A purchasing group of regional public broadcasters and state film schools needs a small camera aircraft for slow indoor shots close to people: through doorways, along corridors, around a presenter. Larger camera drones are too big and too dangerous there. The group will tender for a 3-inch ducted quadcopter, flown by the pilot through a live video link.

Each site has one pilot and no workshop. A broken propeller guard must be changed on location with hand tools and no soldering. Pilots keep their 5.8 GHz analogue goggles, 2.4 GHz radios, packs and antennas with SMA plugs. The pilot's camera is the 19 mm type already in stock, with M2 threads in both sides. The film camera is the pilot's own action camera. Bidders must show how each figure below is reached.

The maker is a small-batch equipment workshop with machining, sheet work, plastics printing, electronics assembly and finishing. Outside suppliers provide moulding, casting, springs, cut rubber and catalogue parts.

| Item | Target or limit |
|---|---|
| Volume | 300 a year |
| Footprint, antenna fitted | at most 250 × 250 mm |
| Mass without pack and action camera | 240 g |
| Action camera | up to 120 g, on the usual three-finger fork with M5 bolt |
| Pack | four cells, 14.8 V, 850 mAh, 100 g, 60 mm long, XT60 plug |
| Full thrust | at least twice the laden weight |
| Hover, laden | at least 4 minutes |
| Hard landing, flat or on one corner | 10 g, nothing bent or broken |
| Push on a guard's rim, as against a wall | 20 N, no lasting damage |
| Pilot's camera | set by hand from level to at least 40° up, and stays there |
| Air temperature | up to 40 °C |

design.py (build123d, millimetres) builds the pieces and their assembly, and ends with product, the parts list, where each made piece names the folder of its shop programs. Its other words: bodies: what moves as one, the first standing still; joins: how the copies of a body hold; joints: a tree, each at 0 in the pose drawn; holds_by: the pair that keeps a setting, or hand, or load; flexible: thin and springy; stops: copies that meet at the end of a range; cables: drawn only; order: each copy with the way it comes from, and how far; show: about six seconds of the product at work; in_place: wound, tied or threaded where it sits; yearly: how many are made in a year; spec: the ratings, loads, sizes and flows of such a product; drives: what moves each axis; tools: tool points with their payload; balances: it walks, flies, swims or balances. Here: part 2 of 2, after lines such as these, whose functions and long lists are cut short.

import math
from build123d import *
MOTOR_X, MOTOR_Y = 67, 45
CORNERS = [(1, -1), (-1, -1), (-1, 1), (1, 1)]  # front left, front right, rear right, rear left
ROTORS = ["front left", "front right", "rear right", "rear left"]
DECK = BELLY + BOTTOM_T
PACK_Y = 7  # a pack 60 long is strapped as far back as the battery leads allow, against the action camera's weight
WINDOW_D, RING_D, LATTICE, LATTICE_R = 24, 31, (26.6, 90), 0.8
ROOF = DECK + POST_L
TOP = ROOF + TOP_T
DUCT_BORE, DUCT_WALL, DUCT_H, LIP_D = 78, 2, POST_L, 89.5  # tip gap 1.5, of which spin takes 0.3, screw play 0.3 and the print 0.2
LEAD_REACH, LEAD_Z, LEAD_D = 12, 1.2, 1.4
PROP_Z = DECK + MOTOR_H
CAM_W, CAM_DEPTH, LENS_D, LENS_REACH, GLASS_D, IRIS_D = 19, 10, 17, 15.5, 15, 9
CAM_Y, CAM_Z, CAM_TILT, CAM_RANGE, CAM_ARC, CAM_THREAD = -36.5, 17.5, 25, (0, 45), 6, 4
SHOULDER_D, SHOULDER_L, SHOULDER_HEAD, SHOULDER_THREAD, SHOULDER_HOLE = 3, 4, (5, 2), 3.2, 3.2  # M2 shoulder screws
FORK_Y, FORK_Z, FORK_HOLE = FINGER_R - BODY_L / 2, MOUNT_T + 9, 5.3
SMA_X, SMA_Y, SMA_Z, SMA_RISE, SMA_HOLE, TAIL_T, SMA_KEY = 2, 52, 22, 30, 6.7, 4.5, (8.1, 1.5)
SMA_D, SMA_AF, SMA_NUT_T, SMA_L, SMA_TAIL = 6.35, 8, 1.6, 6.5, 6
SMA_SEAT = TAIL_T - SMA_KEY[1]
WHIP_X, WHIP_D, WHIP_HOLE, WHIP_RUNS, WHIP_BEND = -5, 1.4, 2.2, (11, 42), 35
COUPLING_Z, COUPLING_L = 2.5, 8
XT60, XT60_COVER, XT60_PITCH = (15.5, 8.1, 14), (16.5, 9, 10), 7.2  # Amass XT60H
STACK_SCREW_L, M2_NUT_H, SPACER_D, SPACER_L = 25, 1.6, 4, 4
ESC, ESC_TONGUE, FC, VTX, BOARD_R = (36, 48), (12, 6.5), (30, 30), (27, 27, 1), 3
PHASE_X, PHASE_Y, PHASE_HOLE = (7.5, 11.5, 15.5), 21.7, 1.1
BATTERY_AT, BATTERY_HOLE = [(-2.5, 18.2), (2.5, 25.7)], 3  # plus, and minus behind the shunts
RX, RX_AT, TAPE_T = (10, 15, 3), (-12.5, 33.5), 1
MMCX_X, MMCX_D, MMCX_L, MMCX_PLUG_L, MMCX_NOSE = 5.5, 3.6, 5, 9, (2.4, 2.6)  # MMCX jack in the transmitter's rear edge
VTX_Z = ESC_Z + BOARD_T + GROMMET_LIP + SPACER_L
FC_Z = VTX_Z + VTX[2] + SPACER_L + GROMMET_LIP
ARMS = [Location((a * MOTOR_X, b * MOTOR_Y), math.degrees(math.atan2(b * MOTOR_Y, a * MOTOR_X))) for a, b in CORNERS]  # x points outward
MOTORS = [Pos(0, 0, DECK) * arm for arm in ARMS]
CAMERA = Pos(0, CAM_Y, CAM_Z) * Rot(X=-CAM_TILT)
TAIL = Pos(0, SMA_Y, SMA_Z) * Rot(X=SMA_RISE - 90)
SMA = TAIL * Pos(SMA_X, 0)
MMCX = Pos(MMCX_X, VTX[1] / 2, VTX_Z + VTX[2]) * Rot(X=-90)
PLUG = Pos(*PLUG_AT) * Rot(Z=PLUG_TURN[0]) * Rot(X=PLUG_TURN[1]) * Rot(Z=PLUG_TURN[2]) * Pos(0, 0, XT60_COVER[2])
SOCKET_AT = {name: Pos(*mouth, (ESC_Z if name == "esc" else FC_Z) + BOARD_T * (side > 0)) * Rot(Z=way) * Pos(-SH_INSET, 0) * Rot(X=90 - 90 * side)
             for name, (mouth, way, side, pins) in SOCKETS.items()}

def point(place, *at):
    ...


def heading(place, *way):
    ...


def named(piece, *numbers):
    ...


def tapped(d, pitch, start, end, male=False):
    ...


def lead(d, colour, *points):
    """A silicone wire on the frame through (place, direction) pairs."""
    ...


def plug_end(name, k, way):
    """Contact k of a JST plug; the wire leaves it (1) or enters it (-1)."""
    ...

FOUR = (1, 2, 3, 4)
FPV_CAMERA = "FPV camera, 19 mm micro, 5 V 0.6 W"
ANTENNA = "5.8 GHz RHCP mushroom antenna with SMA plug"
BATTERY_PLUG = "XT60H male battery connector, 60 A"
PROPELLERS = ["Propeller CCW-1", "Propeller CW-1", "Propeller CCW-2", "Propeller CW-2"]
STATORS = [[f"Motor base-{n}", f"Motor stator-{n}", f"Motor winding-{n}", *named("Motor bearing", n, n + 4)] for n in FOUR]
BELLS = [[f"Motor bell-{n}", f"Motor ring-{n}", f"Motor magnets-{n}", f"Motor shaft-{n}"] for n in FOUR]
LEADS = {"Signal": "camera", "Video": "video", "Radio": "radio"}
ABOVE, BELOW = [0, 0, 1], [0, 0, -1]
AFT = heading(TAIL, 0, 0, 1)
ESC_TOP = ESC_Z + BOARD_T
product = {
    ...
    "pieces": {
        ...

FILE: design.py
        "Camera case": {"bought": FPV_CAMERA, "material": "ABS", "finish": "black plastic", "grams": 4.5,
                        "threads": [tapped(2, 0.4, (a * CAM_W / 2, 0, z), (a * (CAM_W / 2 - CAM_THREAD), 0, z)) for a in (1, -1) for z in (0, CAM_ARC)]},
        "Camera lens": {"bought": FPV_CAMERA, "material": "aluminium 6061-T6", "finish": "#1e1e21 paint", "grams": 3},
        "Camera glass": {"bought": FPV_CAMERA, "material": "glass", "finish": "#4a0c1a plastic", "grams": 0.4},
        "Video transmitter": {"bought": "5.8 GHz video transmitter module 20 x 20, 25 to 400 mW, MMCX, 7 to 26 V 2.5 W", "material": "FR4", "finish": "#202428 plastic", "grams": 4},
        "Receiver": {"bought": "2.4 GHz radio receiver module, 5 V 0.3 W", "material": "FR4", "finish": "black plastic", "grams": 1},
        "Receiver tape": {"bought": "double-sided foam tape 10 x 15 x 1", "material": "foam", "finish": "dark grey plastic", "grams": 0.1},
        "Arm tape": {"bought": "PVC insulating tape, 19 wide", "material": "PVC", "finish": "black plastic", "grams": 0.2, "flexible": True},
        "Receiver whip": {"bought": "2.4 GHz whip antenna in a sleeve", "material": "PVC", "finish": "black plastic", "grams": 0.4},
        "SMA jack": {"bought": "SMA bulkhead jack on an RG178 pigtail", "material": "brass C360", "finish": "gold", "grams": 2.5,
                     "threads": [tapped(SMA_D, 0.706, (0, 0, SMA_L), (0, 0, 1 - SMA_SEAT), male=True)]},
        "Pigtail plug": {"bought": "straight MMCX plug for RG178", "material": "brass C360", "finish": "gold", "grams": 0.4},
        "SMA nut": {"bought": "SMA panel nut 1/4-36", "material": "brass C360", "finish": "gold", "grams": 0.3, "threads": [tapped(SMA_D, 0.706, (0, 0, 0), (0, 0, SMA_NUT_T))]},
        "Antenna coupling": {"bought": ANTENNA, "material": "brass C360", "finish": "gold", "grams": 2, "threads": [tapped(SMA_D, 0.706, (0, 0, 0), (0, 0, SMA_L - COUPLING_Z))]},
        "Antenna": {"bought": ANTENNA, "material": "ABS", "finish": "#222327 plastic", "grams": 5.5},
        "Battery plug": {"bought": BATTERY_PLUG, "material": "PA6", "finish": "#f4d84a plastic", "grams": 1.3},
        "Battery plug cover": {"bought": BATTERY_PLUG, "material": "PA6", "finish": "#6f7884 plastic", "grams": 0.8},
        "Battery plug pin": {"bought": BATTERY_PLUG, "material": "brass C360", "finish": "gold", "grams": 1},
        "Capacitor": {"bought": "low-ESR electrolytic capacitor 470 uF 35 V, 10 x 16", "material": "aluminium 1050-H14", "finish": "#303236 plastic", "grams": 2},
        "Capacitor pad": {"bought": "double-sided foam tape 8 x 14 x 1", "material": "foam", "finish": "dark grey plastic", "grams": 0.1},
        "Cable tie": {"bought": "cable tie 2.5 x 100", "material": "PA6", "finish": "black plastic", "grams": 0.2, "flexible": True},
        "Harness socket": {"bought": "JST SH socket SM07B-SRSS-TB", "material": "PA6", "finish": "#e8e2d0 plastic", "grams": 0.15},
        "Harness plug": {"bought": "JST SH plug SHR-07V-S", "material": "PA6", "finish": "white plastic", "grams": 0.1},
        "Signal socket": {"bought": "JST SH socket SM04B-SRSS-TB", "material": "PA6", "finish": "#e8e2d0 plastic", "grams": 0.1},
        "Signal plug": {"bought": "JST SH plug SHR-04V-S", "material": "PA6", "finish": "white plastic", "grams": 0.1},
        "Video socket": {"bought": "JST SH socket SM05B-SRSS-TB", "material": "PA6", "finish": "#e8e2d0 plastic", "grams": 0.12},
        "Video plug": {"bought": "JST SH plug SHR-05V-S", "material": "PA6", "finish": "white plastic", "grams": 0.1},
        "Radio socket": {"bought": "JST SH socket SM03B-SRSS-TB", "material": "PA6", "finish": "#e8e2d0 plastic", "grams": 0.1},
        "Radio plug": {"bought": "JST SH plug SHR-03V-S", "material": "PA6", "finish": "white plastic", "grams": 0.1},
        "Thermal pad": {"bought": "soft insulating thermal gap pad 11 x 6.5 x 3, 6 W/mK, tacky", "material": "silicone", "finish": "dark grey rubber", "grams": 0.7},
        "Grommet": {"bought": "M2 anti-vibration grommet for a 3 mm hole", "material": "silicone", "finish": "#2a8fc0 rubber", "grams": 0.05},
        "Frame screw": {"bought": "ISO7380 M3x8", "finish": "stainless steel"},
        "Mount screw": {"bought": "ISO7380 M3x12", "finish": "stainless steel"},
        "Duct screw": {"bought": "ISO7380 M3x25"},
        "Motor screw": {"bought": "ISO4762 M2x5", "finish": "blackened steel"},
        "Camera screw": {"bought": "socket shoulder screw 3 x 4, M2", "material": "stainless steel 303", "finish": "stainless steel", "grams": 0.6,
                         "threads": [tapped(2, 0.4, (0, 0, -SHOULDER_THREAD), (0, 0, 0), male=True)]},
        "Camera washer": {"bought": "silicone washer 3 x 5 x 2, 60 Shore A", "material": "silicone", "finish": "black rubber", "grams": 0.03},
        "Fork nut": {"bought": "ISO4035 M5", "finish": "stainless steel"},
        "Stack screw": {"bought": "fully threaded socket head cap screw M2 x 25, class 12.9", "material": "alloy steel 42CrMo4", "finish": "blackened steel", "grams": 0.6,
                        "threads": [tapped(2, 0.4, (0, 0, -STACK_SCREW_L), (0, 0, 0), male=True)]},
        "Stack spacer": {"bought": "nylon spacer for M2, 4 x 4", "material": "PA6", "finish": "black plastic", "grams": 0.04},
        "Stack nut": {"bought": "ISO4032 M2"},
        "Stack lock nut": {"bought": "ISO10511 M2", "material": "aluminium 7075-T6", "finish": "#2a9fd0 paint"},
        "Duct nut": {"bought": "ISO10511 M3", "material": "aluminium 7075-T6", "finish": "#1690c4 paint"},
        "Propeller nut": {"bought": "ISO7040 M5", "material": "aluminium 7075-T6", "finish": "#34363c paint"}},
    "bodies": {
        "frame": ["Bottom plate-1"],
        **{f"{name} rotor": [*BELLS[k], PROPELLERS[k], f"Propeller nut-{k + 1}"] for k, name in enumerate(ROTORS)},
        "camera": ["Camera case-1", "Camera lens-1", "Camera glass-1", *named("Camera screw", *FOUR), *named("Camera washer", 1, 2)]},
    "joins": [
        ["Receiver tape-1", "Bottom plate-1", "glue"], ["Receiver-1", "Receiver tape-1", "glue"], ["Receiver whip-1", "Tail holder-1", "glue"],
        *[[tape, "Bottom plate-1", "glue"] for tape in named("Arm tape", *FOUR)],
        *[[pad, "Bottom plate-1", "glue"] for pad in named("Thermal pad", *FOUR)],  # by their tacky face
        ["Capacitor pad-1", "Bottom plate-1", "glue"], ["Capacitor-1", "Capacitor pad-1", "glue"], ["Cable tie-1", "Capacitor-1", "tie"], ["Cable tie-1", "Bottom plate-1", "tie"],
        *[[duct, f"Standoff-{n}", "press"] for n, duct in enumerate(("Duct A-1", "Duct B-1", "Duct A-2", "Duct B-2"), 1)],
        *[[sleeve, f"Standoff-{n}", "press"] for n, sleeve in enumerate(("Camera support left-1", "Camera support right-1", "Tail holder-1", "Tail holder-1"), 1)],
        ["Fork nut-1", "Action camera mount-1", "glue"],
        *[[f"Motor screw-{n + 1}", f"Motor base-{n // 4 + 1}", "glue"] for n in range(16)],
        *[[f"Frame screw-{n}", f"Standoff-{k}", "glue"] for n, k in enumerate((*FOUR, 3, 4), 1)],
        *[[f"Mount screw-{n}", f"Standoff-{n}", "glue"] for n in (1, 2)],
        *[[f"Stack screw-{n}", f"Stack nut-{n}", "glue"] for n in FOUR],
        *[[screw, "Camera case-1", "glue"] for screw in named("Camera screw", *FOUR)], ["SMA nut-1", "SMA jack-1", "glue"],
        ["Capacitor-1", "Speed controller-1", "solder"], ["Harness socket-1", "Speed controller-1", "solder"],
        *[[socket, "Flight controller-1", "solder"] for socket in ["Harness socket-2", *[f"{kind} socket-1" for kind in LEADS]]],
        *[[f"Harness plug-{n}", f"Harness socket-{n}", "press"] for n in (1, 2)],
        *[[f"{kind} plug-1", f"{kind} socket-1", "press"] for kind in LEADS], ["Pigtail plug-1", "Video transmitter-1", "press"]],
    "joints": [
        *[{"name": name, "type": "hinge", "on": "frame", "moves": f"{name} rotor", "at": [a * MOTOR_X, b * MOTOR_Y, PROP_Z], "axis": [0, 0, -a * b]} for name, (a, b) in zip(ROTORS, CORNERS)],
        {"name": "camera tilt", "type": "hinge", "on": "frame", "moves": "camera", "at": [0, CAM_Y, CAM_Z], "axis": [-1, 0, 0], "range": [end - CAM_TILT for end in CAM_RANGE],
         "holds_by": ["Camera washer-1", "Camera support left-1"]}],
    "stops": [{"joint": "camera tilt", "at": end - CAM_TILT, "between": ["Camera screw-2", "Camera support left-1"]} for end in CAM_RANGE],
    # full throttle on a fresh pack: 16.8 V less 2.8 V in pack, lead and bridge (0.056 ohm) = 10.7 V at 33,000 rpm + 3.3 V in the winding, 12.3 A a motor; 30,000 rpm at 14.8 V
    "drives": [{"joint": name, "by": [f"Motor stator-{k + 1}", f"Motor magnets-{k + 1}"], "rated": 0.02, "peak": 0.04, "speed": 180000} for k, name in enumerate(ROTORS)],
    "tools": [{"on": "Action camera mount-1", "at": [0, FORK_Y, TOP + FORK_Z], "payload_kg": 0.12},
              {"on": "Top plate-1", "at": [0, PACK_Y, TOP], "payload_kg": 0.1}],  # the pack, strapped through the ears
    "balances": True,
    # Rails
    #   VBAT: four-cell pack (not fitted) on the XT60, 14.8 V, 16.8 V full, 60 A peak, two 14 AWG leads to the speed controller; 470 uF and a 17 V suppressor across it
    #   VBAT, 0.4 A: through the seven-wire harness to the flight controller, and on to the video transmitter
    #   10 V, 0.1 A: linear regulator on the speed controller, for the gate drivers
    #   5 V, 2 A: step-down converter on the flight controller, for camera and receiver
    #   3.3 V: one regulator on each controller, for processors, gyro and text overlay; USB feeds the flight controller's alone
    # Loads
    #   each motor: three 22 AWG leads from its own six-MOSFET bridge, 15 A peak; braked electrically, position from back-EMF
    #   pack current: 0.25 milliohm of shunts in the minus lead, 25 mV an ampere on the harness to the flight controller
    #   throttle: four DShot lines in the harness; gyro and accelerometer: SPI on the flight controller
    #   camera, video transmitter, receiver: leads of four, five and three wires from the flight controller, with the supply on pin 1 and ground on pin 2; coaxial leads to both antennas
    #   stop: the radio's arming switch or loss of signal cuts all four bridges; unplugging the XT60 isolates
    #   no fuse, as on all such craft; the flight controller measures the pack, eases the throttle above 60 A, and warns in the video before the pack is flat
    "cables": [
        *[lead(LEAD_D, "black",
               (point(place, -LEAD_REACH, across, LEAD_Z), heading(place, -1, 0, 0)),
               (point(place, -DUCT_BORE / 2 - DUCT_WALL - 1, across, LEAD_Z - 0.3), heading(place, -1, 0, 0)),
               ((a * (x + 7 - k), b * (PHASE_Y + 1 - k), ESC_TOP + 4 - k), (-a, 0, 0)),
               ((a * x, b * PHASE_Y, ESC_TOP), (-a * 0.7, 0, -0.7)))
          for place, (a, b) in zip(MOTORS, CORNERS) for k, x in enumerate(PHASE_X) for across in [a * b * (1 - k) * 1.5]],
        *[lead(3.3, colour,
               ((*pad, ESC_TOP), (0, 0.3 - 0.1 * a, 1)),
               ((a * 1.8 - 0.4, 40 + a, TOP), (0, 0.7, 0.7)),
               (point(PLUG, a * XT60_PITCH / 2, 0, -XT60_COVER[2]), heading(PLUG, 0, 0, 1)),
               (point(PLUG, a * XT60_PITCH / 2, 0, -4), heading(PLUG, 0, 0, 1)))
          for a, pad, colour in zip((-1, 1), BATTERY_AT, ("#e8321e", "black"))],
        *[lead(0.8, colour, plug_end("esc", k, 1), ((-ESC[0] / 2 - 6, 3 - k, (ESC_TOP + FC_Z) / 2), ABOVE), plug_end("fc", 6 - k, -1))
          for k, colour in enumerate(("red", "black", "white", "white", "white", "white", "yellow"))],
        *[lead(0.8, colour, plug_end("camera", k, 1), ((k - 1.5, -20, FC_Z - 0.8), BELOW), ((k - 1.5, -25, CAM_Z - 1.5), (0, -1, 0.2)),  # slack for the tilt
               ["camera", point(CAMERA, k - 1.5, CAM_DEPTH / 2, 5), heading(CAMERA, 0, -1, 0)])
          for k, colour in enumerate(("red", "black", "white", "yellow"))],
        *[lead(0.8, colour, plug_end("video", k, 1), ((FC[0] / 2 + 5.5, -3 - k, VTX_Z + 2.3), (-0.2, -0.9, -0.45)), ((VTX[0] / 2, -6.5 - k, VTX_Z + VTX[2] / 2), (-1, 0, 0)))
          for k, colour in enumerate(("red", "black", "yellow", "black", "white"))],
        *[lead(0.8, colour, plug_end("radio", k, 1), ((-8 - k, 24, FC_Z - 2), (-0.4, 0.3, -0.85)), ((RX_AT[0] + 1.5 - k, RX_AT[1] - 5, DECK + TAPE_T + RX[2]), BELOW))
          for k, colour in enumerate(("red", "black", "white"))],
        lead(1.8, "#a8683c", (point(MMCX, 0, 0, MMCX_PLUG_L), (0, 1, 0)), ((6, 33, VTX_Z + 3), (-0.1, 1, 0.1)), (point(SMA, 0, 0, -SMA_SEAT - SMA_TAIL), AFT)),
        lead(1.1, "grey", ((RX_AT[0] + 3, RX_AT[1] + 3, DECK + TAPE_T + RX[2]), (0, 0.6, 0.8)), (point(TAIL, WHIP_X, 0, -TAIL_T - 1), AFT))],
    "order": [
        {"put": ["Bottom plate-1"]},
        {"put": named("Stack screw", *FOUR), "from": BELOW, "travel": 28},
        {"put": named("Stack nut", *FOUR), "from": ABOVE, "travel": 25},
        *[{"put": fixed + turning, "from": ABOVE, "travel": 10} for fixed, turning in zip(STATORS, BELLS)],
        {"put": named("Motor screw", *range(1, 17)), "from": BELOW, "travel": 8},
        {"put": named("Standoff", *FOUR), "from": ABOVE, "travel": 10},
        {"put": named("Frame screw", *FOUR), "from": BELOW, "travel": 10},
        {"put": ["Capacitor pad-1", *named("Thermal pad", *FOUR)], "from": ABOVE, "travel": 35},
        {"group": "power board", "steps": [
            {"put": ["Speed controller-1"]},
            {"put": ["Harness socket-1", "Capacitor-1"], "from": ABOVE, "travel": 8},
            {"put": named("Grommet", *FOUR), "from": ABOVE, "travel": 6}]},
        {"put": ["@power board"], "from": ABOVE, "travel": 35},
        {"put": ["Cable tie-1"], "in_place": "tied"},
        {"put": named("Arm tape", *FOUR), "in_place": "wound"},
        {"put": ["Receiver tape-1"], "from": ABOVE, "travel": 35},
        {"put": ["Receiver-1"], "from": ABOVE, "travel": 35},
        {"put": named("Stack spacer", *FOUR), "from": ABOVE, "travel": 20},
        {"put": ["Video transmitter-1"], "from": ABOVE, "travel": 25},
        {"put": named("Stack spacer", 5, 6, 7, 8), "from": ABOVE, "travel": 15},
        {"group": "control board", "steps": [
            {"put": ["Flight controller-1"]},
            {"put": ["Signal socket-1", "Radio socket-1"], "from": ABOVE, "travel": 5},
            {"put": ["Harness socket-2", "Video socket-1"], "from": BELOW, "travel": 5},
            {"put": named("Grommet", 5, 6, 7, 8), "from": ABOVE, "travel": 6}]},
        {"put": ["@control board"], "from": ABOVE, "travel": 20},
        {"put": named("Stack lock nut", *FOUR), "from": ABOVE, "travel": 10},
        {"put": named("Harness plug", 1, 2), "from": [-1, 0, 0], "travel": 8},
        *[{"put": [f"{kind} plug-1"], "from": heading(SOCKET_AT[name], 1, 0, 0), "travel": 8} for kind, name in LEADS.items()],
        {"group": "nose", "steps": [
            {"put": ["Camera case-1", "Camera lens-1", "Camera glass-1"]},
            {"put": ["Camera support left-1"], "from": [1, 0, 0], "travel": 8},
            {"put": ["Camera washer-1"], "from": [1, 0, 0], "travel": 10},
            {"put": named("Camera screw", 1, 2), "from": [1, 0, 0], "travel": 12},
            {"put": ["Camera support right-1"], "from": [-1, 0, 0], "travel": 8},
            {"put": ["Camera washer-2"], "from": [-1, 0, 0], "travel": 10},
            {"put": named("Camera screw", 3, 4), "from": [-1, 0, 0], "travel": 12}]},
        {"put": ["@nose"], "from": ABOVE, "travel": 36},
        {"group": "tail", "steps": [
            {"put": ["Tail holder-1"]},
            {"put": ["SMA jack-1"], "from": heading(TAIL, 0, 0, -1), "travel": 15},
            {"put": ["SMA nut-1"], "from": AFT, "travel": 10},
            {"put": ["Receiver whip-1"], "from": AFT, "travel": 6}]},
        {"put": ["@tail"], "from": ABOVE, "travel": 34},
        {"put": ["Pigtail plug-1"], "from": [0, 1, 0], "travel": 5},
        {"put": [*named("Duct A", 1, 2)], "from": ABOVE, "travel": 34},
        {"put": [*named("Duct B", 1, 2)], "from": ABOVE, "travel": 34},
        *[{"put": [f"Duct nut-{k + 1}"], "from": heading(arm, 1, 0, 0), "travel": 10} for k, arm in enumerate(ARMS)],
        {"put": named("Duct screw", *FOUR), "from": BELOW, "travel": 25},
        {"put": ["Top plate-1"], "from": ABOVE, "travel": 10},
        {"put": named("Frame screw", 5, 6), "from": ABOVE, "travel": 10},
        {"group": "fork", "steps": [
            {"put": ["Action camera mount-1"]},
            {"put": ["Fork nut-1"], "from": [0, 1, 0], "travel": 14}]},
        {"put": ["@fork"], "from": ABOVE, "travel": 10},
        {"put": named("Mount screw", 1, 2), "from": ABOVE, "travel": 25},
        {"put": ["Battery plug-1", "Battery plug cover-1", *named("Battery plug pin", 1, 2)], "from": ABOVE, "travel": 10},
        {"put": ["Antenna coupling-1", "Antenna-1"], "from": AFT, "travel": 8},
        {"put": PROPELLERS, "from": ABOVE, "travel": 18},
        {"put": named("Propeller nut", *FOUR), "from": ABOVE, "travel": 10}],
    "show": [
        {"move": {"camera tilt": CAM_RANGE[0] - CAM_TILT}, "seconds": 0.8},
        {"move": {"camera tilt": CAM_RANGE[1] - CAM_TILT}, "seconds": 0.8},
        {"move": {"camera tilt": 0, **{name: 360 for name in ROTORS}}, "seconds": 1.2},
        {"move": {name: 3240 for name in ROTORS}, "seconds": 3.2, "steady": True}],
    "spec": {"size": [2 * MOTOR_X + LIP_D, None, None], "volts": 14.8,
             "loads": [*[{"on": f"Motor bell-{k + 1}", "newtons": 4, "way": ABOVE, "at": [a * MOTOR_X, b * MOTOR_Y, PROP_Z]} for k, (a, b) in enumerate(CORNERS)],  # full thrust
                       {"on": "Top plate-1", "newtons": 22, "way": BELOW, "at": [RING_D / 2, 0, TOP]},  # pack and action camera in a landing at 10 g
                       {"on": "Action camera mount-1", "newtons": 12, "way": [0, -1, 0], "at": [0, FORK_Y, TOP + FORK_Z + 25]},
                       {"on": "Duct A-1", "newtons": 20, "way": [-1, 0, 0], "at": [MOTOR_X + LIP_D / 2, -MOTOR_Y, ROOF]}],  # brushing a wall
             "grams": 240},
}
